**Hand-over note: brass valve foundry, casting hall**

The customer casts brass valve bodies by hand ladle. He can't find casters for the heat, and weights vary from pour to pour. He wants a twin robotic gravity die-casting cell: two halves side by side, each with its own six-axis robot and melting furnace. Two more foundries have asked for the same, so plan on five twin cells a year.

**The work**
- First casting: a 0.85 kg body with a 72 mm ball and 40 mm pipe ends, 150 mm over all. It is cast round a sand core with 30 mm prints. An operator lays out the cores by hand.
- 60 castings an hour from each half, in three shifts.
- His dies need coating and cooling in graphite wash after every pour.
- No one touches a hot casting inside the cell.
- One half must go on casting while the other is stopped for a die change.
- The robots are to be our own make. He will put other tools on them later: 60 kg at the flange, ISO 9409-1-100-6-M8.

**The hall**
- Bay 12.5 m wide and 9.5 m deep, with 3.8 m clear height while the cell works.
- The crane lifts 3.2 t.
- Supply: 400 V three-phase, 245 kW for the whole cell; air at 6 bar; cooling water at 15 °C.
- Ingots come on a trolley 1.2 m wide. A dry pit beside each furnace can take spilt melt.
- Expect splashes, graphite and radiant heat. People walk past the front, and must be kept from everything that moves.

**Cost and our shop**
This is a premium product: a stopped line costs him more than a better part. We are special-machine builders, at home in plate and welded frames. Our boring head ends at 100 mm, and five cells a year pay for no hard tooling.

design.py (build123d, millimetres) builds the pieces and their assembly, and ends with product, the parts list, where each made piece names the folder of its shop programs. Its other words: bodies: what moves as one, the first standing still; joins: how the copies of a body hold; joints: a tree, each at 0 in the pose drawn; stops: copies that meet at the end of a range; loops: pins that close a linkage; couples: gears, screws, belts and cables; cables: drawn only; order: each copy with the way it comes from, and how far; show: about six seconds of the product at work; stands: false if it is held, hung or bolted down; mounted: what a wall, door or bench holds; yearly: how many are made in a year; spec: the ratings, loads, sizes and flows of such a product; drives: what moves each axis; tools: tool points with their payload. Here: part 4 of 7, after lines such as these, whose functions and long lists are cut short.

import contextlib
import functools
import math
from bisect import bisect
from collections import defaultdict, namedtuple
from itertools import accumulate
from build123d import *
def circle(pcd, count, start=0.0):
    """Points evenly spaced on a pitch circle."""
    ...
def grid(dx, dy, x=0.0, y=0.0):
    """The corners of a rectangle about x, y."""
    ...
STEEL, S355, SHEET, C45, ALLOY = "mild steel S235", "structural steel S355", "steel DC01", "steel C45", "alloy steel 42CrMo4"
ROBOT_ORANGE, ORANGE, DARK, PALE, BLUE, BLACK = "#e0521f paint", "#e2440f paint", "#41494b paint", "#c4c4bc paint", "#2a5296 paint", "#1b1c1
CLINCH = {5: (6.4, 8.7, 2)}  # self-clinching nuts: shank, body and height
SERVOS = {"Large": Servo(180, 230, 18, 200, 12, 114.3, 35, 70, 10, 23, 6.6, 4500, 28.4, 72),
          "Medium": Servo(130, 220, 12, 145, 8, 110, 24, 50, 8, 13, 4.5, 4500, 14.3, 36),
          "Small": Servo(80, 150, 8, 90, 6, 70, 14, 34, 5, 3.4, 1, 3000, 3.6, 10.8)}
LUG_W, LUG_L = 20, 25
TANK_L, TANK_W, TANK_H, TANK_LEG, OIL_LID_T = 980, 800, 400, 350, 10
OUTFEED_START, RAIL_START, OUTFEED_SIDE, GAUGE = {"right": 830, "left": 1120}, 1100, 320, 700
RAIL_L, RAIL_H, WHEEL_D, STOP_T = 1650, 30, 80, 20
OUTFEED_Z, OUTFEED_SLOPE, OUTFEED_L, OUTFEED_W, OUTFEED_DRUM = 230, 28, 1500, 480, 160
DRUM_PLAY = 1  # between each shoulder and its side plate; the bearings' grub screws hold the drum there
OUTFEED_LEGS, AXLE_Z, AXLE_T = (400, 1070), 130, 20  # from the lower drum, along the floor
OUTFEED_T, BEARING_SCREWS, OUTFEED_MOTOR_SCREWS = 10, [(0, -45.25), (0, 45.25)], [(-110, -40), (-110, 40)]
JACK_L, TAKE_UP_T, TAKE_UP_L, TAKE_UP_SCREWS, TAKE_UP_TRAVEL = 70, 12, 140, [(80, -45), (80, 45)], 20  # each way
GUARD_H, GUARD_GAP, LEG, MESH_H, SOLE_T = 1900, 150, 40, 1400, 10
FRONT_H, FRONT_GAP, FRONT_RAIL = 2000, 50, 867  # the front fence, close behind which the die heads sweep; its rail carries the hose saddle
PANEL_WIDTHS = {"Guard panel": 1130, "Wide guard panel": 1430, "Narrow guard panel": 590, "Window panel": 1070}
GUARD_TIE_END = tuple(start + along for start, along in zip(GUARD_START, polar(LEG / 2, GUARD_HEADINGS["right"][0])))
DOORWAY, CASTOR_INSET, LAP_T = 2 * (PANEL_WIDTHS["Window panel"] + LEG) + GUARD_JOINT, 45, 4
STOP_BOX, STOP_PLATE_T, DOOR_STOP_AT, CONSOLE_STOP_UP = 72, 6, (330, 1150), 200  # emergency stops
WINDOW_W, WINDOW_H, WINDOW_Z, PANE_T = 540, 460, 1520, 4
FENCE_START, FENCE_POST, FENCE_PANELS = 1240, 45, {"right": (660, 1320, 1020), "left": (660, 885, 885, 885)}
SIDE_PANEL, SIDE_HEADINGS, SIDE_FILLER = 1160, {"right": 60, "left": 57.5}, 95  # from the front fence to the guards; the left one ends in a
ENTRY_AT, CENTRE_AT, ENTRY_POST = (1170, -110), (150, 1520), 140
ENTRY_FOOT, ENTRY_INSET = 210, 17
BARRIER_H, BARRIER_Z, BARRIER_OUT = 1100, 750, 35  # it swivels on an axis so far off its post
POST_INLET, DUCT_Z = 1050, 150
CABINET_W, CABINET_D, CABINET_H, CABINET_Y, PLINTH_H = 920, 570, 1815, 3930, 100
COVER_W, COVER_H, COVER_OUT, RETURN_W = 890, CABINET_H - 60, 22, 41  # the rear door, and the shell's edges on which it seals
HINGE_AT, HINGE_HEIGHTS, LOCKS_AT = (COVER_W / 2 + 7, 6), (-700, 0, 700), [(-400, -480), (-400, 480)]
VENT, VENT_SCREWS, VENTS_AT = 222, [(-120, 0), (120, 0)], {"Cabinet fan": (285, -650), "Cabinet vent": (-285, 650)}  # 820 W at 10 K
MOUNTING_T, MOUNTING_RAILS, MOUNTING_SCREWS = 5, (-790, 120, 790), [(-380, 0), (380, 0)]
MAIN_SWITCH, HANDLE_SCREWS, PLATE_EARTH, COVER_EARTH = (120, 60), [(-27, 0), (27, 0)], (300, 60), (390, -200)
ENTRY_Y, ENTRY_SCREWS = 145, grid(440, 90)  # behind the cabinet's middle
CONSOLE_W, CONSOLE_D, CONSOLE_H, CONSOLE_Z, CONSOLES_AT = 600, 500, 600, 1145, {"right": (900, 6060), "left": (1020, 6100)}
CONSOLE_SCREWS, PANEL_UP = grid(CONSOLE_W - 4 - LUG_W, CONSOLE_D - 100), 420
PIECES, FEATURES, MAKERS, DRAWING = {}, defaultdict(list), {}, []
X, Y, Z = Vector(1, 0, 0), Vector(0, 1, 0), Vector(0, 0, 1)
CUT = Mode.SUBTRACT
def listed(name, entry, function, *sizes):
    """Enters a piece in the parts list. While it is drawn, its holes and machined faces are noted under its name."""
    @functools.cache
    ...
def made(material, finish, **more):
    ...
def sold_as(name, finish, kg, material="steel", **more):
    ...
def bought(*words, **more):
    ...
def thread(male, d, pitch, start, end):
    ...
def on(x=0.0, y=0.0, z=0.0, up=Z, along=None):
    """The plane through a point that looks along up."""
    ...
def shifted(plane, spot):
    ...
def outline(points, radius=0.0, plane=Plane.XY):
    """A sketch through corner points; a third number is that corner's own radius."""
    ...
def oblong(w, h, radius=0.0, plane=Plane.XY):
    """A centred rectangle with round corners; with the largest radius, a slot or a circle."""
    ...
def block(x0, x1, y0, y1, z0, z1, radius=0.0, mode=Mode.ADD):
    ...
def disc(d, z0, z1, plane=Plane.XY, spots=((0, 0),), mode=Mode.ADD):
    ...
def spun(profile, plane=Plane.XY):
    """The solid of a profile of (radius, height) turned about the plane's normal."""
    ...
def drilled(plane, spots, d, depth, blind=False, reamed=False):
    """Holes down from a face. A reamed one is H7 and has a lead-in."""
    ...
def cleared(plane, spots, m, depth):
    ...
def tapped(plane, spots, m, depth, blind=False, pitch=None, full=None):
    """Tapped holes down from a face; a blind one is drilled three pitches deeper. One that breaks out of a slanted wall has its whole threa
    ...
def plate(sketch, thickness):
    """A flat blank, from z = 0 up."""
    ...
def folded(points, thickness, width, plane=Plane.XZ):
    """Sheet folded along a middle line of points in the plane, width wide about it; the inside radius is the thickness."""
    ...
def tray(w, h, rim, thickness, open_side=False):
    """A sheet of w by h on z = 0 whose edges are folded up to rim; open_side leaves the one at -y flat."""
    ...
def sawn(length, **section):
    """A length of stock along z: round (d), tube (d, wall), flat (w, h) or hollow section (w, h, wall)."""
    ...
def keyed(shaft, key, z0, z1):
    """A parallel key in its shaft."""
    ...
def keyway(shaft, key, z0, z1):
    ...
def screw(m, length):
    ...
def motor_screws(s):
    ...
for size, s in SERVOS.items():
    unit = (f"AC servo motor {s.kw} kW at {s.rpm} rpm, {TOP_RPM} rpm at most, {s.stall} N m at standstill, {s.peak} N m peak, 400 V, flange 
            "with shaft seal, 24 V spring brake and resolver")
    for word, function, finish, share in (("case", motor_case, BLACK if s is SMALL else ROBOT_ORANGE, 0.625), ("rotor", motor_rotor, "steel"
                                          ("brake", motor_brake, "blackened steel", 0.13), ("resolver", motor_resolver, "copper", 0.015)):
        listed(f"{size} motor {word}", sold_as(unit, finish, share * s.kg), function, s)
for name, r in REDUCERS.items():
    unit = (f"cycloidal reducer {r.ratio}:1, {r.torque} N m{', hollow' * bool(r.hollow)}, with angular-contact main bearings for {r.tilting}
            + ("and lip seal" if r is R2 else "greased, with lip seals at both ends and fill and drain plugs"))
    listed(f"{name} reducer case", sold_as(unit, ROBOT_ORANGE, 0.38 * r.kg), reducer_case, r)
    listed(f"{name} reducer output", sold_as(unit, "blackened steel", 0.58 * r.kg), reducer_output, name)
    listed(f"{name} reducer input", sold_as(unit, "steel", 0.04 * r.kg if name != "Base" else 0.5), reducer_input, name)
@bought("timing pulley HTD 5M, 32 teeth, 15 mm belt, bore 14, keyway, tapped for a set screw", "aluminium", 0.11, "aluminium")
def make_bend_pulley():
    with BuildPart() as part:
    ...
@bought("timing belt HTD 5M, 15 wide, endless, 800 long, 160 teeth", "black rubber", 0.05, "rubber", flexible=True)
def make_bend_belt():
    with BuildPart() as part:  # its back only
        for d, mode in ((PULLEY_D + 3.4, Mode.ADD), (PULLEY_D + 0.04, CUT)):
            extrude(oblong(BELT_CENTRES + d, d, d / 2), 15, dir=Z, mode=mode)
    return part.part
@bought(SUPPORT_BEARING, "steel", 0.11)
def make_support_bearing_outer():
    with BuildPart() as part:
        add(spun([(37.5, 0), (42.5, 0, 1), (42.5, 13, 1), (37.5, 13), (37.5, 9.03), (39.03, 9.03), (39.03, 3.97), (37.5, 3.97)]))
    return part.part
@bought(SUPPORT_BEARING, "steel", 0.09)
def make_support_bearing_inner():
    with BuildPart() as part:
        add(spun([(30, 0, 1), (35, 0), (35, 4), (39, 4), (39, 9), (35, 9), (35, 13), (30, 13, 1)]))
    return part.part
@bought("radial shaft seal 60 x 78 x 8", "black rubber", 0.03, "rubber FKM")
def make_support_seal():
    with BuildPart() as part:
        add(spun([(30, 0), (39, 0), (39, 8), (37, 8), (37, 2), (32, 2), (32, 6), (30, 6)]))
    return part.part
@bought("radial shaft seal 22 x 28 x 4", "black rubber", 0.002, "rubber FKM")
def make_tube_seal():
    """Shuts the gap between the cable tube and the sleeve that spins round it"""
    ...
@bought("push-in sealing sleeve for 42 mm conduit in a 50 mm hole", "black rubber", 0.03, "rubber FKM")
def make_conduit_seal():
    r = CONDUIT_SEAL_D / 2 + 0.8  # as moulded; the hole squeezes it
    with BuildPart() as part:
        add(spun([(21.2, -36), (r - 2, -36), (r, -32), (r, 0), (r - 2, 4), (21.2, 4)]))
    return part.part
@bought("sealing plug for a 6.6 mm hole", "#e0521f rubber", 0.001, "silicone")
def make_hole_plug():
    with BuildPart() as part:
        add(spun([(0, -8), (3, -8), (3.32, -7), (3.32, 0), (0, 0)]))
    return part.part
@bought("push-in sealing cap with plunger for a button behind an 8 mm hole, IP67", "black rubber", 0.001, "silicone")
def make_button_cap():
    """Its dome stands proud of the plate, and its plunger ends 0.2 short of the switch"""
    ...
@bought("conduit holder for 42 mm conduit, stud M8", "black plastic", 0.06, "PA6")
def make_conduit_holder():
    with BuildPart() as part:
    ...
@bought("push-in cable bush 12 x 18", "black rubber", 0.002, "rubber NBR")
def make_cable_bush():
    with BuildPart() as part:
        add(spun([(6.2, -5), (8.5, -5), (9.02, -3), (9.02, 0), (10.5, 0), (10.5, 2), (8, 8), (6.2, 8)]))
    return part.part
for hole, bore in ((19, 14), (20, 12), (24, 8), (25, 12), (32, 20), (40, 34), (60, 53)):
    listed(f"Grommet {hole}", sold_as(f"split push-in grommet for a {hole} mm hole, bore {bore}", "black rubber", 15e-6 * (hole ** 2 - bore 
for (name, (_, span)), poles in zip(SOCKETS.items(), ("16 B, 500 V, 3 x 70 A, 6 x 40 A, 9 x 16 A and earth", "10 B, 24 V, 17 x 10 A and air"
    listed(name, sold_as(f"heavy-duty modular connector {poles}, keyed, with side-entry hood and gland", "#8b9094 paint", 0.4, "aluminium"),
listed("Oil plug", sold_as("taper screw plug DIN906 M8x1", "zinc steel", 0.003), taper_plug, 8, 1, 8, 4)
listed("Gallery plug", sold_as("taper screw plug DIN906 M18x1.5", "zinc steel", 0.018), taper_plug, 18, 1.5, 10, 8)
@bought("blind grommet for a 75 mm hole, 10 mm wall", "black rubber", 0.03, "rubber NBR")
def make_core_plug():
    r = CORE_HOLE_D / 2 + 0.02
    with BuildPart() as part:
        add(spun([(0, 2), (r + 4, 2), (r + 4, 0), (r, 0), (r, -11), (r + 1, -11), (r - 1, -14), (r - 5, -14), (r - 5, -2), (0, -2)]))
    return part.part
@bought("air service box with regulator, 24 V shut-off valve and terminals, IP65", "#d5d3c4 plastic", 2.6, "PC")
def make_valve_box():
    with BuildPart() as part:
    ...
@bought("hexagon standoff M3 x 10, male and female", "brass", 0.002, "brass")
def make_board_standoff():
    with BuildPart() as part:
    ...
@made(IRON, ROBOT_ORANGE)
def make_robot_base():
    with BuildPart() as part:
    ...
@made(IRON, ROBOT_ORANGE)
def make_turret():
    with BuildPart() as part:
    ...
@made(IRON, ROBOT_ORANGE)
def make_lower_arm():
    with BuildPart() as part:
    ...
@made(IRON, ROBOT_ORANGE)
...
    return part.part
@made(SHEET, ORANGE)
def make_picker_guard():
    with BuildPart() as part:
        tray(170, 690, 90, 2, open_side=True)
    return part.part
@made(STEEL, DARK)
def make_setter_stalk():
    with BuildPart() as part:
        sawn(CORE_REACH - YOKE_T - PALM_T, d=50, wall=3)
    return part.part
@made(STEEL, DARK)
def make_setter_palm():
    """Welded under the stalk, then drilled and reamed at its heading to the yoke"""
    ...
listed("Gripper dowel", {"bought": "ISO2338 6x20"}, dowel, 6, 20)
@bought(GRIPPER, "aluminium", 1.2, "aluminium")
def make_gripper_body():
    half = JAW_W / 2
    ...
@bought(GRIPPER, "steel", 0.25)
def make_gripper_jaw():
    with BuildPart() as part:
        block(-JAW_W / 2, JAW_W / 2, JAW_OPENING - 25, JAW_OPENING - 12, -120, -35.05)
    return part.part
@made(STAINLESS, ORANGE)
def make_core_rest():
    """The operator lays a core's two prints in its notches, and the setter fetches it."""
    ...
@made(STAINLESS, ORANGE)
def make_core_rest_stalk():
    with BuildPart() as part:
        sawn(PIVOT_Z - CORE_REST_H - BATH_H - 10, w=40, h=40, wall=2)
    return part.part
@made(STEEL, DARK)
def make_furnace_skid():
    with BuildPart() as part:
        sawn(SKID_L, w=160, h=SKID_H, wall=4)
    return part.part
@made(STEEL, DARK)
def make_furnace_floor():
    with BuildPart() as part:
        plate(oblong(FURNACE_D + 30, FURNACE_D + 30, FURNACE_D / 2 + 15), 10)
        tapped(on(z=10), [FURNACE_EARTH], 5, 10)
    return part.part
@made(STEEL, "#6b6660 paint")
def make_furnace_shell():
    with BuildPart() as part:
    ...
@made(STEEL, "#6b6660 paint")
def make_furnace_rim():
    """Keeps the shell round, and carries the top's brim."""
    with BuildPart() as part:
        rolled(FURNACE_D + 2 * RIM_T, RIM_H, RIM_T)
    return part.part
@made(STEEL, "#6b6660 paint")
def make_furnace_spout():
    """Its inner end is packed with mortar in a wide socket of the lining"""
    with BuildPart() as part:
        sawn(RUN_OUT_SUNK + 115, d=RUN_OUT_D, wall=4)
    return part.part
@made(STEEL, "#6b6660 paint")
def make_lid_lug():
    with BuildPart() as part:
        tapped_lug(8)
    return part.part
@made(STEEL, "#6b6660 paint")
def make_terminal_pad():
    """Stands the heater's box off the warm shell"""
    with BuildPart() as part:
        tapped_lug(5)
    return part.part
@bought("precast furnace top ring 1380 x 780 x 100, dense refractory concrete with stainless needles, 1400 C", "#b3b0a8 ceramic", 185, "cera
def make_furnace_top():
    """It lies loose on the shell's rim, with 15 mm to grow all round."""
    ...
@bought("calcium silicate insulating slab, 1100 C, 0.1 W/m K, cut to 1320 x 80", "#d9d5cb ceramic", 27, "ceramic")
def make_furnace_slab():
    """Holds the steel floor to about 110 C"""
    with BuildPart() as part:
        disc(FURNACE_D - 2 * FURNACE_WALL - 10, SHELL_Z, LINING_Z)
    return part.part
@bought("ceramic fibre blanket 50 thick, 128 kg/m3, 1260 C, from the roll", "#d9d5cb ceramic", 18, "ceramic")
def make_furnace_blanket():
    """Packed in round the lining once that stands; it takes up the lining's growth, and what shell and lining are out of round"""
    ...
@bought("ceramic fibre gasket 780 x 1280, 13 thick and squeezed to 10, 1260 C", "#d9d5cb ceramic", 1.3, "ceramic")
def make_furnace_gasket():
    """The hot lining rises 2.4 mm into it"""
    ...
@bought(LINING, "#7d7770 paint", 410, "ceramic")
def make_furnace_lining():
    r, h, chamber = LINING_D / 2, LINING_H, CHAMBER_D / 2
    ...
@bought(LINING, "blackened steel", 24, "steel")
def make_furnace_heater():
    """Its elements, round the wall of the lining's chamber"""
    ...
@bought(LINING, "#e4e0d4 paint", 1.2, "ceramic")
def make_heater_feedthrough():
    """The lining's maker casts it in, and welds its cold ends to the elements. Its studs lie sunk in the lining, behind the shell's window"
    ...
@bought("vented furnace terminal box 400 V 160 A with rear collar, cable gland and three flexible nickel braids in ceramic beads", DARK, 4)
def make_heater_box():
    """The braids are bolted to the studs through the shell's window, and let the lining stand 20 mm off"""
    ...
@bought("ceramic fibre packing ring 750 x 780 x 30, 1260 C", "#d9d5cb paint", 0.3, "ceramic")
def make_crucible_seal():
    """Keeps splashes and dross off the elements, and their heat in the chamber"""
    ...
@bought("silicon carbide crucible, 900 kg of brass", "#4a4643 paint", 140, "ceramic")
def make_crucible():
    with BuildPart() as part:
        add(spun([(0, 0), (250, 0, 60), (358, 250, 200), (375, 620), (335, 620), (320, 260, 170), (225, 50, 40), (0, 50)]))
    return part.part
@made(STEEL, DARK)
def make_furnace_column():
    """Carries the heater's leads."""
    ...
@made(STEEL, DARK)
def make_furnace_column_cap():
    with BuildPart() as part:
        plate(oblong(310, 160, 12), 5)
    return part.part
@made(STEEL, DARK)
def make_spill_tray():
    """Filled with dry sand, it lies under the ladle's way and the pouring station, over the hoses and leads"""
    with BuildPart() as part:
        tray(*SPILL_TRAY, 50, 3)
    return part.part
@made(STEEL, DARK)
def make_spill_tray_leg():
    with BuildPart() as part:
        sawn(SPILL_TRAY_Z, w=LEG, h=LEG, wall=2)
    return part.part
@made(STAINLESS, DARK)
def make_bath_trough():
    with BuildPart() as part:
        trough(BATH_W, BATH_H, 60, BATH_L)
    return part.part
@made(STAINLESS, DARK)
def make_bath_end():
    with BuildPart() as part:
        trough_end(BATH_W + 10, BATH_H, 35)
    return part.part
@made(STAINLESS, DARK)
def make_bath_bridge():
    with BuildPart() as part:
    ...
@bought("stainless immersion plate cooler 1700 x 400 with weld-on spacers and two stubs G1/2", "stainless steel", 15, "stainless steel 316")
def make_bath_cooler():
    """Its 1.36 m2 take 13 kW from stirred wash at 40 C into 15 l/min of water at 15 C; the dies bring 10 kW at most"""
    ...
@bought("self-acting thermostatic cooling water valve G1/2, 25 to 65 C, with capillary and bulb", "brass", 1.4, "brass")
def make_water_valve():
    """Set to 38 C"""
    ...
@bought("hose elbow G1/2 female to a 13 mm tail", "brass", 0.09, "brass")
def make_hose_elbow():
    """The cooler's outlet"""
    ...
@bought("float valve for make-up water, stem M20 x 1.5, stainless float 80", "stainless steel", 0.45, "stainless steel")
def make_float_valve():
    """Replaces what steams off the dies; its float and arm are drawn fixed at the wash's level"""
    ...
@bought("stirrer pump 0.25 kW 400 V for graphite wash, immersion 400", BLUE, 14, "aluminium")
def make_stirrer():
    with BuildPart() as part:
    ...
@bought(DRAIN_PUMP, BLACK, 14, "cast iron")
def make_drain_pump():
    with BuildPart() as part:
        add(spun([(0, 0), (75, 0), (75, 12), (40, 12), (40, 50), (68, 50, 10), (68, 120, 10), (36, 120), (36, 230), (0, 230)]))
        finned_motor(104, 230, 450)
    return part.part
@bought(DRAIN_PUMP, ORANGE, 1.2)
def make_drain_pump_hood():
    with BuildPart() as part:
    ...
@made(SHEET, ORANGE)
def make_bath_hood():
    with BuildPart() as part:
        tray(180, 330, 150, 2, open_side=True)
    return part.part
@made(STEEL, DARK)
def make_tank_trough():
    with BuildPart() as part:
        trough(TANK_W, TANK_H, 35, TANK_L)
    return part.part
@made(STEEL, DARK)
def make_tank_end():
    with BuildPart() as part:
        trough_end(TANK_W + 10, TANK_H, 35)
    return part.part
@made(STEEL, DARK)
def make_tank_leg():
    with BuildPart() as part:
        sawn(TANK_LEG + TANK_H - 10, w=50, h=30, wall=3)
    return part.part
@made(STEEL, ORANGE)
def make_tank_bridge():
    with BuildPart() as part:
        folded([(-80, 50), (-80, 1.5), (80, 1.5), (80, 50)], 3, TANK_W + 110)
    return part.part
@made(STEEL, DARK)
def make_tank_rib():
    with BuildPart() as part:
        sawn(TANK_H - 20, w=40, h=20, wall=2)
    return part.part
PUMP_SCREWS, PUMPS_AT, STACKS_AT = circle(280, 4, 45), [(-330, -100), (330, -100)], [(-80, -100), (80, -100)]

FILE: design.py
FILLER_AT, COOLER_HOSES = (100, 280), [(-420, 240), (-420, 320)]


@made(STEEL, DARK)
def make_oil_tank_lid():
    top = on(z=OIL_LID_T)
    with BuildPart() as part:
        plate(oblong(TANK_L + 50, TANK_W + 50, 10), OIL_LID_T)
        drilled(top, PUMPS_AT, 200, OIL_LID_T)
        for spot in PUMPS_AT:
            tapped(shifted(top, spot), PUMP_SCREWS, 10, OIL_LID_T)
        for spot in STACKS_AT:
            tapped(shifted(top, spot), lugs(200), 5, OIL_LID_T)
        drilled(top, [*STACKS_AT, *COOLER_HOSES], 36, OIL_LID_T)  # the valve stacks' returns, and the cooler's hoses
        tapped(top, [FILLER_AT], 22, OIL_LID_T, pitch=1.5)
    return part.part


@bought("filler breather with dipstick, M22 x 1.5", "black plastic", 0.08, "PA6")
def make_oil_filler():
    with BuildPart() as part:
        add(spun([(0, -150), (2, -150), (2, -12), (11, -12), (11, 0), (24, 0), (24, 45, 6), (0, 45)]))
        thread(True, 22, 1.5, (0, 0, 0), (0, 0, -12))
    return part.part


@bought("hydraulic motor pump 7.5 kW 400 V, variable to 45 l/min, pressure-compensated at 80 bar, with bell housing", BLUE, 78)
def make_oil_pump():
    with BuildPart() as part:
        disc(310, 0, 20)
        disc(210, 20, 220)
        finned_motor(240, 220, 700)
        disc(150, -250, 0)
        cleared(on(z=20), PUMP_SCREWS, 10, 20)
    return part.part


@bought("hydraulic valve stack with filter, relief valve 100 bar and 24 V dump valves", BLACK, 19)
def make_valve_stack():
    """One for each half, with its own pump and PLC; without current it dumps."""
    with BuildPart() as part:
        lugged_box(156, 200, 300)
        disc(56, 300, 480, spots=[(-40, 0), (40, 0)])
    return part.part


@bought("oil chiller 5 kW 400 V with its own pump, main switch, overload relays and thermostat", PALE, 120)
def make_chiller():
    with BuildPart() as part:
        block(-290, 290, -300, 300, 0, 1380, 15)
        for k in range(6):
            block(-200, 60, -300, -290, 1020 + 50 * k, 1050 + 50 * k, mode=CUT)
    return part.part


# ======== Outfeed ========

@made(STEEL, DARK)
def make_outfeed_side():
    with BuildPart() as part:
        plate(outline([(-100, -110), (OUTFEED_L + 110, -110), (OUTFEED_L + 110, 130), (-100, 130)], 20), OUTFEED_T)
        for x in (TAKE_UP_TRAVEL - 120, OUTFEED_L + 120):
            extrude(oblong(272, 32, 16, on(x)), OUTFEED_T, dir=Z, mode=CUT)
        tapped(on(z=OUTFEED_T), TAKE_UP_SCREWS, 10, OUTFEED_T)
        tapped(on(OUTFEED_L, 0, OUTFEED_T), BEARING_SCREWS, 10, OUTFEED_T)
        tapped(on(OUTFEED_L, 0, OUTFEED_T), OUTFEED_MOTOR_SCREWS, 8, OUTFEED_T)
    return part.part


@made(STEEL, DARK)
def make_take_up_plate():
    """Carries a bearing of the tail drum. Its jack screw tightens and tracks the belt, and two screws in slots clamp it"""
    with BuildPart() as part:
        plate(outline([(-45, -68), (TAKE_UP_L, -68), (TAKE_UP_L, 68), (-45, 68)], 10), TAKE_UP_T)
        drilled(on(z=TAKE_UP_T), [(0, 0)], 32, TAKE_UP_T)
        tapped(on(z=TAKE_UP_T), BEARING_SCREWS, 10, TAKE_UP_T)
        for spot in TAKE_UP_SCREWS:
            extrude(oblong(2 * TAKE_UP_TRAVEL + 11, 11, 5.5, on(*spot)), TAKE_UP_T, dir=Z, mode=CUT)
    return part.part


@made(STEEL, DARK)
def make_jack_lug():
    with BuildPart() as part:
        sawn(20, w=40, h=LUG_W)
        tapped(on(z=20), [(0, 0)], 10, 20)
    return part.part


def jack_screw():
    """Threaded up to its head"""
    with BuildPart() as part:
        disc(10, -JACK_L, 0)
        extrude(outline(circle(18.5, 6)), 6.4, dir=Z)
    return part.part


listed("Jack screw", {"bought": f"ISO4017 M10x{JACK_L}"}, jack_screw)


@made(STEEL, DARK)
def make_outfeed_tie():
    with BuildPart() as part:
        sawn(OUTFEED_W, w=60, h=60, wall=3)
    return part.part


def outfeed_leg(x):
    sawn(round(OUTFEED_Z + x * math.tan(math.radians(OUTFEED_SLOPE)) - AXLE_Z - AXLE_T - 30, -1), w=80, h=60, wall=3)


@made(STEEL, DARK)
def make_short_outfeed_leg():
    with BuildPart() as part:
        outfeed_leg(OUTFEED_LEGS[0])
    return part.part


@made(STEEL, DARK)
def make_long_outfeed_leg():
    with BuildPart() as part:
        outfeed_leg(OUTFEED_LEGS[1])
    return part.part


@made(STEEL, DARK)
def make_outfeed_axle():
    with BuildPart() as part:
        sawn(GAUGE + 80, w=90, h=AXLE_T)
        tapped(on(0, -AXLE_T / 2, GAUGE / 2 + 40, -Y, Z), [(-GAUGE / 2, 0), (GAUGE / 2, 0)], 10, AXLE_T)
    return part.part


@bought("fixed castor 80 with brake, stud M10", "black plastic", 0.6, "PA6")
def make_castor():
    with BuildPart() as part:
        disc(80, -14, 14, on(z=-60, up=Y))
        block(-18, 18, -19, 19, -70, 0, 3)
        disc(10, 0, 14)
        thread(True, 10, 1.5, (0, 0, 0), (0, 0, 14))
    return part.part


@bought("fixed castor with a double-flanged wheel 80 for a 60 mm rail, with brake, stud M10", "#c9c08a plastic", 0.9, "PA6")
def make_rail_castor():
    """Wheel and fork are drawn as one"""
    axle = on(z=RAIL_H + WHEEL_D / 2 - AXLE_Z, up=Y)
    with BuildPart() as part:
        disc(WHEEL_D, -35, 35, axle)
        for y in (-35, 30.3):
            disc(WHEEL_D + 24, y, y + 4.7, axle)
        block(-18, 18, -39, 39, -70, 0, 3)
        disc(10, 0, 14)
        thread(True, 10, 1.5, (0, 0, 0), (0, 0, 14))
    return part.part


@made(STEEL, BLACK)
def make_outfeed_rail():
    with BuildPart() as part:
        sawn(RAIL_L, w=60, h=RAIL_H, wall=3)
        cleared(on(0, RAIL_H / 2, 0, Y, Z), [(30, 0), (RAIL_L - 30, 0)], 10, RAIL_H)
    return part.part


@made(STEEL, BLACK)
def make_rail_stop():
    with BuildPart() as part:
        sawn(50, w=STOP_T, h=40)
    return part.part


@bought("conveyor drum 160 x 470 with journals 30 and keyed stub 20", "steel", 13)
def make_outfeed_drum():
    with BuildPart() as part:
        disc(OUTFEED_DRUM, 5 - OUTFEED_W / 2, OUTFEED_W / 2 - 5)
        disc(44, DRUM_PLAY - OUTFEED_W / 2, OUTFEED_W / 2 - DRUM_PLAY)
        disc(30, -OUTFEED_W / 2 - 49, OUTFEED_W / 2 + 49)
        disc(20.04, 0, OUTFEED_W / 2 + 120)
        keyed(20, 6, OUTFEED_W / 2 + 60, OUTFEED_W / 2 + 115)
    return part.part


@bought("two-bolt flange bearing 30, light series, bolts 90.5 apart, with grub screws", DARK, 0.7, "cast iron")
def make_drum_bearing():
    with BuildPart() as part:
        block(-20, 20, -57, 57, 0, 10, 19)
        disc(66, 0, 30)
        disc(30.08, 0, 30, mode=CUT)
        cleared(on(z=10), BEARING_SCREWS, 10, 10)
    return part.part


@bought("woven steel wire conveyor belt, 460 wide, with sheet flights, spliced endless", "blackened steel", 6, flexible=True)
def make_outfeed_belt():
    with BuildPart() as part:
        for d, mode in ((OUTFEED_DRUM + 1.5, Mode.ADD), (OUTFEED_DRUM + 0.04, CUT)):
            extrude(oblong(OUTFEED_L + d, d, d / 2), OUTFEED_W / 2 - 10, both=True, mode=mode)
        for x in range(125 - OUTFEED_L // 2, OUTFEED_L // 2, 250):  # flights, or the castings would roll back
            for way in (1, -1):
                extrude(oblong(0.8, 40, 0, on(x, way * (OUTFEED_DRUM / 2 + 20.3))), OUTFEED_W / 2 - 10, both=True)
    return part.part


OUTFEED_MOTOR = "shaft-mounted worm geared motor 0.18 kW 400 V, 18 rpm, 60 N m"


@bought(OUTFEED_MOTOR, BLUE, 10, "aluminium")
def make_outfeed_gearmotor():
    with BuildPart() as part:
        block(-90, 55, -58, 58, 40, 130, 14)
        block(-125, -70, -55, 55, 0, 10, 5)
        block(-90, -70, -30, 30, 10, 40)
        finned_motor(104, 130, 300, -30)
        disc(50.1, 40, 124, mode=CUT)
        cleared(on(z=10), OUTFEED_MOTOR_SCREWS, 8, 10)
    return part.part


@bought(OUTFEED_MOTOR, "steel", 0.8)
def make_outfeed_gearmotor_hub():
    with BuildPart() as part:
        disc(50, 40, 123.9)
        disc(20, 40, 124, mode=CUT)
        keyway(20, 6, 40, 124)
    return part.part


# ======== Guards ========

PANEL_H = GUARD_H - GUARD_GAP
WINDOW_UP = WINDOW_Z - GUARD_GAP - PANEL_H / 2
PANE_SCREWS = grid(WINDOW_W + 30, WINDOW_H + 30)


def guard_panel(name):
    tray(PANEL_WIDTHS[name], PANEL_H, 28, 2)


@made(SHEET, ORANGE)
def make_guard_panel():
    with BuildPart() as part:
        guard_panel("Guard panel")
    return part.part


@made(SHEET, ORANGE)
def make_wide_guard_panel():
    with BuildPart() as part:
        guard_panel("Wide guard panel")
    return part.part


@made(SHEET, ORANGE)
def make_narrow_guard_panel():
    with BuildPart() as part:
        guard_panel("Narrow guard panel")
    return part.part


@made(SHEET, ORANGE)
def make_window_panel():
    with BuildPart() as part:
        guard_panel("Window panel")
        extrude(oblong(WINDOW_W, WINDOW_H, 30, on(0, WINDOW_UP)), 2, dir=Z, mode=CUT)
        cleared(on(0, WINDOW_UP, 2), PANE_SCREWS, 4, 2)
    return part.part


@made("PC", "clear")
def make_window_pane():
    with BuildPart() as part:
        plate(oblong(WINDOW_W + 60, WINDOW_H + 60, 10), PANE_T)
        drilled(on(z=PANE_T), PANE_SCREWS, 5, PANE_T)
    return part.part


@bought("toughened borosilicate pane 600 x 520 x 4 for 280 C, with silicone bedding strip and four silicone bushes", "clear", 2.8, "glass")
def make_door_glass():
    """The furnace's mouth heats it to 180 C; strip and bushes are drawn as one with it"""
    with BuildPart() as part:
        extrude(oblong(WINDOW_W + 60, WINDOW_H + 60, 10), PANE_T, dir=Z)
        disc(5, 0, PANE_T, spots=PANE_SCREWS, mode=CUT)
    return part.part


def lock_nut():
    with BuildPart() as part:
        extrude(outline(circle(7 / math.cos(math.pi / 6), 6)), 3.2, dir=Z)
        add(spun([(0, 3.2), (3.3, 3.2), (2.8, 5), (0, 5)]))
        disc(4, 0, 5, mode=CUT)
    return part.part


def clinch_nut(m):
    shank, collar, height = CLINCH[m]
    with BuildPart() as part:
        add(spun([(m / 2, -0.9), (shank / 2, -0.9), (shank / 2, 0), (collar / 2, 0), (collar / 2, height), (m / 2, height)]))
    return part.part


listed("Pane nut", {"bought": "ISO10511 M4"}, lock_nut)
for size in CLINCH:
    listed(f"Clinch nut M{size}", {"bought": f"CLINCH M{size}"}, clinch_nut, size)


def guard_rail(panel):
    sawn(PANEL_WIDTHS[panel] - 12, w=25, h=25, wall=2)


@made(STEEL, ORANGE)
def make_guard_rail():
    with BuildPart() as part:
        guard_rail("Guard panel")
    return part.part


@made(STEEL, ORANGE)
def make_wide_guard_rail():
    with BuildPart() as part:
        guard_rail("Wide guard panel")
    return part.part


@made(STEEL, ORANGE)
def make_window_rail():
    with BuildPart() as part:
        guard_rail("Window panel")
    return part.part


@made(STEEL, ORANGE)
def make_guard_leg():
    with BuildPart() as part:
        sawn(GUARD_H - SOLE_T, w=LEG, h=LEG, wall=2)
    return part.part


@made(STEEL, ORANGE)
def make_door_stile():
    with BuildPart() as part:
        sawn(GUARD_H - 100 - SOLE_T, w=LEG, h=LEG, wall=2)
    return part.part


@made(STEEL, BLACK)
def make_stile_cap():
    """Carries the castor far enough in for the doors to meet."""
    with BuildPart() as part:
        plate(oblong(LEG + CASTOR_INSET, LEG, 4, on(CASTOR_INSET / 2)), SOLE_T)
        tapped(on(z=SOLE_T), [(CASTOR_INSET, 0)], 10, SOLE_T)
    return part.part


@made(STEEL, ORANGE)
def make_door_lap():
    """Shuts the slot between a door's rear stile and the panel that it slides along."""
    with BuildPart() as part:
        sawn(PANEL_H - 10, w=LAP_T, h=LAP_W)
    return part.part


@made(STEEL, BLACK)
def make_panel_foot():
    """Mitred, so that two panels stand leg to leg at any corner."""
    half = LEG / 2
    with BuildPart() as part:
        plate(outline([(-half, -half), (16, -56), (50, -56), (50, 56), (16, 56), (-half, half)], 4), SOLE_T)
        cleared(on(z=SOLE_T), [(32, -39), (32, 39)], 10, SOLE_T)
    return part.part


@made(STEEL, BLACK)
def make_guard_foot():
    with BuildPart() as part:
        plate(oblong(52, 112, 8), SOLE_T)
        cleared(on(z=SOLE_T), [(0, -40), (0, 40)], 10, SOLE_T)
    return part.part


@made(STEEL, ORANGE)
def make_guard_tie():
    """Joins the free ends of the two inner guards, across the cabinets' front."""
    with BuildPart() as part:
        sawn(2 * GUARD_TIE_END[0], w=LEG, h=25, wall=2)
    return part.part


DOOR_GUIDE, DOOR_OUT, FENDER_OUT = "weld-on sliding door guide 1210, 700 travel, with end stops and guard-locking safety switch 24 V 2 NC", 80, 130
LAP_W = DOOR_OUT - LEG - 5


@bought(DOOR_GUIDE, "zinc steel", 4)
def make_door_track():
    half = PANEL_WIDTHS["Guard panel"] / 2 + LEG
    with BuildPart() as part:
        block(-half, half, DOOR_OUT - 14, DOOR_OUT + 14, 9, 36)
        for x in (-half, half - LEG):
            block(x, x + LEG, -LEG / 2, DOOR_OUT - 24, 0, 20)
            block(x, x + LEG, DOOR_OUT - 24, DOOR_OUT - 14, 9, 20)
        block(-half, half, DOOR_OUT - 10.1, DOOR_OUT + 10.1, 11.9, 32.1, mode=CUT)
        block(-half, half, DOOR_OUT - 4, DOOR_OUT + 4, 9, 12, mode=CUT)
    return part.part


@bought(DOOR_GUIDE, ORANGE, 3)
def make_door_runner():
    """Lies on the door, and reaches 400 past its -x end into the track."""
    half = PANEL_WIDTHS["Window panel"] / 2 + LEG
    with BuildPart() as part:
        block(-half - 400, half, -10, 10, 12, 32)
        for x in (-half, half - LEG):
            block(x, x + LEG, -LEG / 2, LEG / 2, 0, 6)
            block(x, x + LEG, -3, 3, 6, 12)
    return part.part


@bought(DOOR_GUIDE, "black plastic", 0.5, "PA6")
def make_door_switch():
    """Stands on the track's leading bracket, with its solenoid beside it."""
    with BuildPart() as part:
        block(-20, 20, -20, 54, 0, 45, 4)
        block(-18, 18, -18, 14, 45, 120, 4)
        disc(28, 45, 105, spots=[(0, 36)])
    return part.part


@bought("weld-on steel guide nose for a pair of sliding doors", "#e0b81c paint", 0.45)
def make_door_catch():
    """It laps the other door's stile, and keeps the two in line; their switches hold them shut."""
    with BuildPart() as part:
        block(-20, 20, -40, 40, 0, 30, 4)
        block(0, 50, -30, 30, 2, 22, 4)
    return part.part


STOP_STATION = "emergency stop station 24 V, 2 NC, latching mushroom 40, IP65"


@bought(STOP_STATION, "#e0b81c plastic", 0.18, "PC")
def make_stop_box():
    with BuildPart() as part:
        lugged_box(STOP_BOX, STOP_BOX, 56)
    return part.part


@bought(STOP_STATION, "#c01c1c plastic", 0.04, "PC")
def make_stop_button():
    with BuildPart() as part:
        add(spun([(0, 56), (14, 56), (14, 76), (20, 76), (20, 90, 6), (0, 90)]))
    return part.part


@made(STEEL, "#e0b81c paint")
def make_stop_plate():
    with BuildPart() as part:
        plate(oblong(STOP_BOX + 20, STOP_BOX + 68, 6), STOP_PLATE_T)
        tapped(on(z=STOP_PLATE_T), lugs(STOP_BOX), 5, STOP_PLATE_T)
    return part.part


@made(STEEL, ORANGE)
def make_door_fender():
    """Keeps a charging trolley off the door's track and switch."""
    with BuildPart() as part:
        sawn(1360, w=LEG, h=LEG, wall=2)
    return part.part


@made(STEEL, ORANGE)
def make_fender_stay():
    with BuildPart() as part:
        sawn(FENDER_OUT - LEG, w=25, h=25, wall=2)
    return part.part


@bought("weld-on door grip 40 x 280", "#a9aca8 paint", 1.1)
def make_door_grip():
    with BuildPart() as part:
        disc(40, -140, 140, on(z=40, up=X))
        for x in (-110, 80):
            block(x, x + 30, -25, 25, 0, 45, 4)
    return part.part


def mesh_panel(w, h, rail=0, pitch=52, rise=230, wire=3, deep=3):
    """A frame of 20 mm tube with a rail, at two thirds if no height is given, and wires or upright bars."""
    rail = rail or round(0.62 * h)
    with BuildPart() as part:
        bays = round((w - 40) / pitch)
        across = (w - 40 + wire) / bays
        cells = []
        for low, high in ((20, rail), (rail + 20, h - 20)):
            rows = round((high - low) / rise)
            up = (high - low + wire) / rows
            cells += [Wire.make_rect(across - wire, up - wire, on(20 - wire / 2 + across * (i + 0.5), low - wire / 2 + up * (j + 0.5), -deep / 2)) for i in range(bays) for j in range(rows)]
        block(0, w, 0, h, -10, 10)
        block(20, w - 20, 20, rail, -10, 10, mode=CUT)
        block(20, w - 20, rail + 20, h - 20, -10, 10, mode=CUT)
        extrude(Face(Wire.make_rect(w - 20, h - 20, on(w / 2, h / 2, -deep / 2)), cells), deep, dir=Z)
    return part.part


for name, w, h in [*((f"Mesh panel {w}", w, MESH_H - 130) for w in (780, 885, SIDE_PANEL, SIDE_FILLER)), ("Low mesh panel", 480, 800)]:
    listed(name, sold_as(f"welded wire fence panel {w} x {h} in a tube frame", BLACK, round(2 + w * h * 5e-6, 1)), mesh_panel, w, h)
for w in sorted({w for widths in FENCE_PANELS.values() for w in widths}):
    h = FRONT_H - FRONT_GAP
    listed(f"Front fence panel {w}", sold_as(f"welded fence panel {w} x {h} in a tube frame, upright flat tubes 20 x 10 x 1 with gaps under 20", BLACK, round(2 + w * h * 13e-6, 1)),
           mesh_panel, w, h, FRONT_RAIL, 36, 1000, 20, 10)


@made(STEEL, ORANGE)
def make_fence_post():
    with BuildPart() as part:
        sawn(MESH_H + 15 - SOLE_T, w=FENCE_POST, h=FENCE_POST, wall=2)
    return part.part


@made(STEEL, ORANGE)
def make_front_fence_post():
    with BuildPart() as part:
        sawn(FRONT_H + 15 - SOLE_T, w=FENCE_POST, h=FENCE_POST, wall=2)
    return part.part


@made(STEEL, ORANGE)
def make_low_fence_post():
    with BuildPart() as part:
        sawn(940, w=FENCE_POST, h=FENCE_POST, wall=2)
    return part.part


@made(SHEET, "white paint")
def make_name_plate():
    with BuildPart() as part:
        plate(oblong(220, 140, 5), 2)
    return part.part


@made(SHEET, "zinc steel")
def make_hose_saddle():
    with BuildPart() as part:
        folded([(-120, -90), (-70, 0), (70, 0), (120, -90)], 2, 110)
    return part.part


BARRIER_SCREWS = grid(20, BARRIER_H + 50)


@made(STEEL, ORANGE)
def make_entry_post():
    with BuildPart() as part:
        sawn(MESH_H - 13, w=ENTRY_POST, h=ENTRY_POST, wall=5)
        tapped(on(0, ENTRY_POST / 2, BARRIER_Z - 10, Y), BARRIER_SCREWS, 5, 5)
        for side in (X, -X):
            tapped(on(side.X * ENTRY_POST / 2, -25, 1130, side), lugs(300), 5, 5)
    return part.part


@made(STEEL, ORANGE)
def make_entry_foot():
    with BuildPart() as part:
        foot_plate(ENTRY_FOOT, ENTRY_FOOT, 10, 10, ENTRY_INSET)
    return part.part


@bought("concrete screw anchor M10 with washer and nut", "zinc steel", 0.03)
def make_anchor_screw():
    """What lies in the floor is left out"""
    with BuildPart() as part:
        disc(10, -10, 16)
        disc(20, 0, 2)
        extrude(outline(circle(18.5, 6), plane=on(z=2)), 8, dir=Z)
        thread(True, 10, 1.5, (0, 0, 0), (0, 0, -10))
    return part.part


@made(STEEL, ORANGE)
def make_entry_cap():
    with BuildPart() as part:
        plate(oblong(ENTRY_POST, ENTRY_POST, 10), 3)
    return part.part


BARRIER = "safety light barrier, type 4, 24 V, 1100 high, sender or receiver, with its two clamping swivel brackets"


@bought(BARRIER, "#b8300c paint", 1.3, "aluminium")
def make_light_barrier():
    """Its y is the swivel axis, and it looks along z."""
    half = BARRIER_H / 2
    with BuildPart() as part:
        extrude(oblong(36, 40, 4, on(y=-half, up=Y)), BARRIER_H, dir=Y)
        disc(24, -half - 12, half + 12, on(up=Y))
        block(-11, 11, 15 - half, half - 15, 18, 20, mode=CUT)
    return part.part


@bought(BARRIER, "black plastic", 0.06, "acrylic")
def make_barrier_window():
    with BuildPart() as part:
        block(-11, 11, 15 - BARRIER_H / 2, BARRIER_H / 2 - 15, 18, 20)
    return part.part


@bought(BARRIER, BLACK, 0.05, "aluminium")
def make_barrier_bracket():
    """Its slit eye is drawn shut on the barrier's end cap once the beam is aimed."""
    end = BARRIER_H / 2
    with BuildPart() as part:
        block(-18, 18, end, end + 33, 0, 5)
        block(-18, 18, end, end + 10, 0, BARRIER_OUT + 26)
        disc(7, 18, 22, on(0, end + 5, BARRIER_OUT + 19, X))  # clamping screw
        disc(24, end, end + 10, on(z=BARRIER_OUT, up=Y), mode=CUT)
        block(-0.5, 0.5, end, end + 10, BARRIER_OUT, BARRIER_OUT + 26, mode=CUT)
        cleared(on(z=5), BARRIER_SCREWS[2:], 5, 5)
    return part.part


@bought("push-button station 24 V, 4 buttons and emergency stop 2 NC", "#dcdcd4 plastic", 0.7, "PC")
def make_button_box():
    with BuildPart() as part:
        lugged_box(80, 300, 70, 10)
        disc(28, 70, 82, spots=[(0, 55 - 55 * k) for k in range(4)])
        disc(40, 70, 100, spots=[(0, 112)])
    return part.part


@made(STEEL, "#9a9d9c paint")
def make_socket_pole():
    with BuildPart() as part:
        sawn(1600, w=40, h=40, wall=5)
        for z, h in ((1028, 460), (1508, 140)):
            tapped(on(0, -20, z - SOLE_T, -Y), lugs(h), 5, 5)
    return part.part


@bought("socket distribution box, 2 interlocked CEE sockets 400 V 16 A, with breakers", "#3f74b4 plastic", 3.5, "PC")
def make_socket_box():
    with BuildPart() as part:
        lugged_box(230, 460, 70, 10)
        block(-95, 95, 110, 205, 70, 90, 6)
        for x in (-55, 55):
            block(x - 48, x + 48, -200, 80, 70, 110, 8)
            disc(66, 110, 140, spots=[(x, -140)])
            disc(44, 110, 128, spots=[(x, 10)])
    return part.part


@bought("junction box 160 x 140 x 90, IP65", "#a9aca8 plastic", 0.5, "PC")
def make_junction_box():
    with BuildPart() as part:
        lugged_box(160, 140, 90)
    return part.part


@made(STEEL, "#9a9d9c paint")
def make_lamp_post():
    with BuildPart() as part:
        sawn(MESH_H - SOLE_T, w=60, h=60, wall=5)
        tapped(on(0, -30, 1258 - SOLE_T, -Y), lugs(210), 5, 5)
        drilled(on(0, -30, POST_INLET - SOLE_T, -Y), [(0, 0)], 25, 5)  # the display's lead goes down inside, to the duct
        drilled(on(30, 0, DUCT_Z - SOLE_T, X), [(0, 0)], 25, 60)
    return part.part


@made(STEEL, "#9a9d9c paint")
def make_lamp_seat():
    with BuildPart() as part:
        plate(oblong(60, 60, 10), SOLE_T)
        tapped(on(z=SOLE_T), [(0, 0)], 10, SOLE_T)
    return part.part


@made(STEEL, "#9a9d9c paint")
def make_floor_duct():
    with BuildPart() as part:
        sawn(1130, w=60, h=50, wall=2)
    return part.part


@made(STEEL, "#9a9d9c paint")
def make_duct_knee():
    with BuildPart() as part:
        plate(outline([(-80, 190), (130, 190, 90), (130, 0), (50, 0), (50, 110, 40), (-80, 110)]), 8)
    return part.part


DISPLAY = "die temperature display 24 V in its box, 190 x 210 x 110"


@bought(DISPLAY, "#30383a plastic", 0.1, "PC")
def make_display_screen():
    with BuildPart() as part:
        block(-72, 72, -75, 65, 104, 107, 4)
    return part.part


@bought(DISPLAY, "#c9cbc4 plastic", 1.7, "PC")
def make_display_box():
    with BuildPart() as part:
        lugged_box(190, 210, 110)
        block(-72, 72, -75, 65, 104, 110, 4, CUT)
    return part.part


TOWER_LAMP, LAMP_TIER = "signal tower 70, LED 24 V 2 W a tier, stud M10", 56
LAMP_COLOURS = {"Blue": "#1f4fa8", "Green": "#1f8a3c", "Yellow": "#e0b81c", "Red": "#c01c1c"}


@bought(TOWER_LAMP, "black plastic", 0.2, "PC")
def make_lamp_base():
    with BuildPart() as part:
        add(spun([(0, -8), (5, -8), (5, 0), (14, 0), (14, 40), (35, 50), (35, 85), (0, 85)]))
        thread(True, 10, 1.5, (0, 0, 0), (0, 0, -8))
    return part.part


def lamp_tier():
    with BuildPart() as part:
        disc(70, 0, LAMP_TIER)
    return part.part


for name, colour in LAMP_COLOURS.items():
    listed(f"{name} lamp", sold_as(TOWER_LAMP, f"{colour} plastic", 0.08, "PC"), lamp_tier)


# ======== Cabinets and consoles ========

@made(SHEET, "#b2b2aa paint")
def make_cabinet_shell():
    a, b, edge = CABINET_W / 2 - 1, CABINET_D - 1, CABINET_W / 2 - RETURN_W
    with BuildPart() as part:
        folded([(-edge, b), (-a, b), (-a, 1), (a, 1), (a, b), (edge, b)], 2, CABINET_H, on(z=CABINET_H / 2))
    return part.part


@made(STEEL, "#b2b2aa paint")
def make_cabinet_rail():
    """Sill or lintel of the doorway"""
    with BuildPart() as part:
        sawn(CABINET_W - 2 * RETURN_W, w=20, h=60, wall=2)
    return part.part


@made(STEEL, "#b2b2aa paint")
def make_mounting_rail():
    with BuildPart() as part:
        sawn(CABINET_W - 4, w=12, h=40)
        tapped(on(6, 0, CABINET_W / 2 - 2, X, Z), MOUNTING_SCREWS, 8, 12)
    return part.part


@made(SHEET, "#d2d4d2 paint")
def make_cabinet_roof():
    with BuildPart() as part:
        tray(CABINET_W + 8, CABINET_D + 18, 22, 2)
    return part.part


@made(STEEL, DARK)
def make_cabinet_plinth():
    with BuildPart() as part:
        tray(CABINET_W + 8, CABINET_D + 18, PLINTH_H, 2)
        extrude(oblong(400, 100, 10, on(0, -ENTRY_Y)), 2, dir=Z, mode=CUT)  # cable entry
        drilled(on(0, -ENTRY_Y, 2), ENTRY_SCREWS, CLINCH[5][0], 2)
        extrude(oblong(300, 120, 10, on(0, -CABINET_D / 2, PLINTH_H, -Y)), 20, dir=-Y, mode=CUT)
    return part.part


@bought("split cable entry frame 470 x 125, IP54, with rubber jaws that seal and clamp each cable", "black plastic", 0.5, "PA6")
def make_cable_entry():
    """Its jaws are left out"""
    with BuildPart() as part:
        block(-235, 235, -62.5, 62.5, 0, 5, 8)
        block(-205, 205, -45, 45, 5, 16, 8)
        block(-185, 185, -28, 28, 0, 16, 10, CUT)
        cleared(on(z=5), ENTRY_SCREWS, 5, 5)
    return part.part


@made(SHEET, "#b2b2aa paint")
def make_cabinet_cover():
    """The rear door"""
    with BuildPart() as part:
        tray(COVER_W, COVER_H, COVER_OUT - 2, 2)
        drilled(on(z=2), [COVER_EARTH], CLINCH[5][0], 2)
        for spot in VENTS_AT.values():
            extrude(oblong(VENT + 1, VENT + 1, 2, on(*spot)), 2, dir=Z, mode=CUT)
            drilled(on(*spot, 2), VENT_SCREWS, CLINCH[5][0], 2)
        drilled(on(z=2), LOCKS_AT, 17, 2)
        drilled(on(z=2), [HANDLE_AT], 32, 2)
        drilled(on(*HANDLE_AT, 2), HANDLE_SCREWS, CLINCH[5][0], 2)
    return part.part


@bought("self-adhesive EPDM foam door seal, 16 x 28 squeezed to 20, from the roll", "black rubber", 0.35, "foam")
def make_cabinet_seal():
    with BuildPart() as part:
        for inset, mode in ((12, Mode.ADD), (44, CUT)):
            extrude(oblong(COVER_W - inset, COVER_H - inset, 4, on(z=2)), COVER_OUT - 2, dir=Z, mode=mode)
    return part.part


HINGE = "weld-on cabinet hinge 12 x 80 with a stop at 90 degrees"


@bought(HINGE, "zinc steel", 0.06)
def make_hinge_fork():
    with BuildPart() as part:
        block(-4, 4, -40, 40, 0, COVER_OUT - HINGE_AT[1])
        disc(12, -40, 40, on(up=Y))
        block(-7, 7, -20.05, 20.05, -7, 7, mode=CUT)
        disc(6, -21, 21, on(up=Y))
    return part.part


@bought(HINGE, "zinc steel", 0.03)
def make_hinge_knuckle():
    with BuildPart() as part:
        disc(12, -20, 20, on(up=Y))
        block(COVER_W / 2 - HINGE_AT[0], 0, -20, 20, -2, 4)
        beyond = CABINET_W / 2 - HINGE_AT[0]
        block(-3, 4, -20, 20, -beyond, 0)
        block(-3, COVER_OUT, -20, 20, -beyond - 4, -beyond)  # this nose stops on the cabinet's side
        disc(6.1, -20, 20, on(up=Y), mode=CUT)
    return part.part


LOCK = "weld-in quarter-turn cabinet lock for a double-bit key, sealed, with a spring detent at both ends"


@bought(LOCK, "zinc steel", 0.06)
def make_lock_housing():
    with BuildPart() as part:
        add(spun([(8.05, 2), (14, 2), (14, COVER_OUT + 1.95), (8.05, COVER_OUT + 1.95), (8.05, 14.05), (10.05, 14.05), (10.05, 9.95), (8.05, 9.95)]))
    return part.part


@bought(LOCK, "zinc steel", 0.06)
def make_lock_cam():
    """Its tongue runs up behind the shell's edge and draws the door on to the seal"""
    with BuildPart() as part:
        disc(16, -4, COVER_OUT + 6)
        disc(20, 10, 14)
        block(-36, 10, -10, 10, COVER_OUT + 2, COVER_OUT + 6, 6)
        block(-5, 5, -1.5, 1.5, -4, 2, mode=CUT)
    return part.part


@bought("door-coupling rotary handle for the main switch, lockable, IP65; the door opens only when it is off", "#c01c1c plastic", 0.25, "PC")
def make_switch_handle():
    with BuildPart() as part:
        block(-36, 36, -36, 36, 0, 14, 6)
        block(-9, 9, -32, 32, 14, 36, 4)
        disc(30, -42, 0)
        disc(14, -42, -20, mode=CUT)
        cleared(on(z=14), HANDLE_SCREWS, 5, 14)
    return part.part

def vent(depth):
    with BuildPart() as part:
        block(-128, 128, -128, 128, 0, 14, 6)
        block(-VENT / 2, VENT / 2, -VENT / 2, VENT / 2, -depth, 0, 4)
        for y in range(-96, 96, 24):
            block(-100, 100, y + 8, y + 16, -depth, 14, mode=CUT)
        cleared(on(z=14), VENT_SCREWS, 5, 14)
    return part.part


listed("Cabinet fan", sold_as("filter fan 24 V 25 W, 250 m3/h, 255 square, with finger guard", PALE, 1.6, "PC V0"), vent, 100)
listed("Cabinet vent", sold_as("outlet filter, 255 square", PALE, 0.4, "PC V0"), vent, 20)


@bought("ring terminal for an earth wire, hole 5.3, with toothed washer", "copper", 0.003, "copper")
def make_earth_terminal():
    """Lies on a spot that is kept free of paint"""
    with BuildPart() as part:
        disc(11, 0, 2)
        block(0, 12, -3, 3, 0, 2)
        block(10, 20, -3.5, 3.5, 0, 6)
        disc(5.3, 0, 2, mode=CUT)
    return part.part


# Switchgear: what is bought, its width, height and depth, its place on the mounting plate, and its mass
SWITCHGEAR = {"Cell PLC": ("safety PLC 24 V, 80 inputs, 80 outputs 2 A", (480, 140, 130), (-120, 650), 3),
              "Control supply": ("power supply 400 V to 24 V 40 A, fused", (140, 140, 150), (260, 650), 3.3),
              "Stop contactors": ("pair of safety contactors 400 V 63 A, coils 24 V", (240, 160, 140), (-220, 300), 4),
              "Pump starter": ("motor starter 7.5 kW 400 V: motor-protective circuit breaker with overload trip 13 to 18 A, and contactor with coil 24 V", (90, 200, 140), (0, 300), 1.2),
              "Heater controller": ("thyristor controller 400 V 160 A with isolating contactor and over-temperature cut-out", (220, 260, 200), (200, 300), 9),
              "Mains inlet": ("mains inlet 400 V 3 ph 250 A: terminals, main switch with its shaft, fuses for each branch and earth bar", (300, 200, 130), (245, -130), 6),
              "Drive rack": ("drive rack 400 V for table, slides, setter and outfeed, safe torque off", (640, 380, 260), (0, -500), 26)}
WIRING = [("Mains inlet", "Stop contactors"), ("Mains inlet", "Heater controller"), ("Mains inlet", "Control supply"),
          ("Stop contactors", "Drive rack"), ("Control supply", "Cell PLC"), ("Cell PLC", "Stop contactors"), ("Cell PLC", "Drive rack"), ("Cell PLC", "Heater controller"),
          ("Stop contactors", "Pump starter"), ("Cell PLC", "Pump starter")]
HEAVY_WIRING = {("Mains inlet", "Heater controller"): 34, ("Mains inlet", "Stop contactors"): 20,
                ("Stop contactors", "Drive rack"): 20, ("Stop contactors", "Pump starter"): 20}  # diameters of 4 x 50 and 4 x 16 mm2
HANDLE_AT = (-SWITCHGEAR["Mains inlet"][2][0] - MAIN_SWITCH[0], SWITCHGEAR["Mains inlet"][2][1] + MAIN_SWITCH[1])


def switchgear(size, shaft):
    with BuildPart() as part:
        lugged_box(*size)
        if shaft:
            disc(12, size[2], CABINET_D - 70, spots=[MAIN_SWITCH])
    return part.part


for name, (sold, size, _, kg) in SWITCHGEAR.items():
    listed(name, sold_as(sold, "#55595c plastic", kg, "PC V0"), switchgear, size, name == "Mains inlet")


@made(STEEL, "#b2b2aa paint")
def make_mounting_plate():
    with BuildPart() as part:
        plate(oblong(CABINET_W - 120, CABINET_H - 165, 5), MOUNTING_T)
        for y in MOUNTING_RAILS:
            cleared(on(0, y, MOUNTING_T), MOUNTING_SCREWS, 8, MOUNTING_T)
        tapped(on(z=MOUNTING_T), [PLATE_EARTH], 5, MOUNTING_T)
        for _, size, spot, _ in SWITCHGEAR.values():
            tapped(on(*spot, MOUNTING_T), lugs(size[1]), 5, MOUNTING_T)
    return part.part


@made(STEEL, DARK)
def make_console_post():
    with BuildPart() as part:
        sawn(CONSOLE_Z - 15, w=120, h=120, wall=3)
    return part.part


@made(SHEET, "#e4e2dc paint")
def make_console_half():
    a, b = CONSOLE_W / 2 - 1, CONSOLE_D / 2 - 1
    with BuildPart() as part:
        folded([(1 - a, -b), (a, -b), (a, b + 1)], 2, CONSOLE_H, on(z=CONSOLE_H / 2))
        face = on(0, -CONSOLE_D / 2, PANEL_UP, -Y)
        drilled(face, lugs(130), CLINCH[5][0], 2)
        drilled(face, [(0, 0)], 24, 2)  # in front for the panel's plug, behind for the lead's grommet
    return part.part


@made(STEEL, "#e4e2dc paint")
def make_console_lid():
    with BuildPart() as part:
        plate(oblong(CONSOLE_W + 10, CONSOLE_D + 10, 6), 3)
        cleared(on(z=3), CONSOLE_SCREWS, 8, 3)  # in the floor, they drain it
    return part.part


@bought("operator panel 24 V, 7 inch", "#303234 plastic", 0.8, "PC")
def make_operator_panel():
    with BuildPart() as part:
        lugged_box(170, 130, 25)
    return part.part


# ======== Assembly: every copy is placed in the order in which it is fitted ========

PLACES, BODIES, STEPS = defaultdict(list), defaultdict(list, floor=[]), [[]]
JOINS, JOINTS, STOPS, COUPLES, LOOPS, DRIVES, CABLES, TOOLS, MOUNTED, FLOWS = ([] for _ in range(10))


def numbers(vector):
    return [round(v, 6) for v in vector]


def step(names, way, travel):
    STEPS[-1].append({"put": list(names), "from": way, "travel": travel})
    return names

class Link:
    """A body, and a frame on it in which things are placed."""

    def __init__(self, name, place=Location()):
        self.name, self.place = name, place

    def at(self, place):
        return Link(self.name, self.place * (place.location if isinstance(place, Plane) else place))

    def point(self, *xyz):
        return numbers((self.place * Pos(*xyz)).position)

    def way(self, vector=Z):
        return numbers((self.place * Pos(*vector)).position - self.place.position)

    def via(self, *points):
        return [[self.name, self.point(*p)] for p in points]

    def copy(self, piece, place=Location(), **joins):
        PLACES[piece].append(self.at(place).place)
        name = f"{piece}-{len(PLACES[piece])}"
        BODIES[self.name].append(name)
        JOINS.extend([name, other, kind] for kind, others in joins.items() for other in ([others] if isinstance(others, str) else others))
        return name

    def put(self, piece, place=Location(), way=None, travel=300, **joins):
        """Fits a copy. It comes along its own z, unless way, in this frame, says otherwise."""
        return step([self.copy(piece, place, **joins)], self.at(place).way() if way is None else self.way(way), travel)[0]

    def anchor(self, piece, place=Location(), **more):
        """Fits a copy that the hall's floor holds. Furnaces, baths, tanks, pumps and chiller only stand there by their weight, and the others' anchor bolts are left out"""
        MOUNTED.append(self.put(piece, place, Z, **more))
        return MOUNTED[-1]

    def screws(self, plane, spots, m, length, travel=None):
        piece = f"Screw M{m}x{length}"
        if piece not in PIECES:
            listed(piece, {"bought": f"ISO4762 M{m}x{length}"}, screw, m, length)
        return step([self.copy(piece, shifted(plane, spot)) for spot in spots], self.way(plane.z_dir), travel or length + 10)

    def joint(self, name, kind, axis, span=None, **more):
        """A new body that turns about, or slides along, an axis through this frame's origin."""
        JOINTS.append({"name": name, "type": kind, "on": self.name, "moves": name, "at": self.point(0, 0, 0), "axis": self.way(axis),
                       **({"range": list(span)} if span else {}), **more})
        return Link(name, self.place)

    @contextlib.contextmanager
    def aside(self, name, way=Z, travel=600, then=None):
        """What is fitted inside is built on a bench, and brought in as one; then is a second move on its way out."""
        STEPS.append([])
        yield
        steps = STEPS.pop()
        STEPS[-1].append({"group": name, "steps": steps})
        step(["@" + name], self.way(way), travel)
        if then:
            STEPS[-1][-1] = {"put": ["@" + name], "path": [self.way(way * travel), self.way(then)]}


FLOOR = Link("floor")
SIDES, HALVES = {"right": 1, "left": -1}, {1: "A", -1: "B"}
KEEPERS = {"right": -1, "left": 1}  # the die half that opens over the outfeed belt
EARTH = "#8fae2a plastic"


def cable(d, finish, *runs):
    CABLES.append({"d": d, "finish": finish, "through": [point for run in runs for point in run]})


def drive(link, by, rated, peak, speed, brake=True):
    DRIVES.append({"joint": link.name, "by": list(by[:2]), "rated": rated, "peak": peak, "speed": speed, "brake": brake})


def fit_reducer(name, case, output, gear, way=Z):
    """Case, output and input gear, each in its frame on its own body."""
    return step([link.copy(f"{name} reducer {word}") for link, word in ((case, "case"), (output, "output"), (gear, "input"))], case.way(way), 250)


def fit_motor(size, seat, rotor, length):
    s = SERVOS[size]
    names = [(Link(rotor.name, seat.place) if word == "rotor" else seat).copy(f"{size} motor {word}") for word in ("case", "rotor", "brake", "resolver")]
    step(names, seat.way(-Z), 300)
    seat.screws(on(z=-s.flange, up=-Z), motor_screws(s), s.screw, length)
    return names


def fit_plugs(link, casting, spots, skins):
    """Shuts a casting's tooling holes, which come out at a lower and an upper z."""
    for k, way in enumerate((-Z, Z)):
        step([link.copy("Hole plug", on(*spot, skin[k], way), press=casting) for spot, skin in zip(spots, skins)], link.way(way), 20)


def fit_checks(cylinder):
    step([cylinder.copy("Air check valve", port) for port in AIR_PORTS], cylinder.way(Y), 20)


def geared(rotor, link, reducer, ratio):
    COUPLES.append({"follows": rotor.name, "drive": link.name, "ratio": ratio, "between": [reducer[2], reducer[1]], "unit": True})
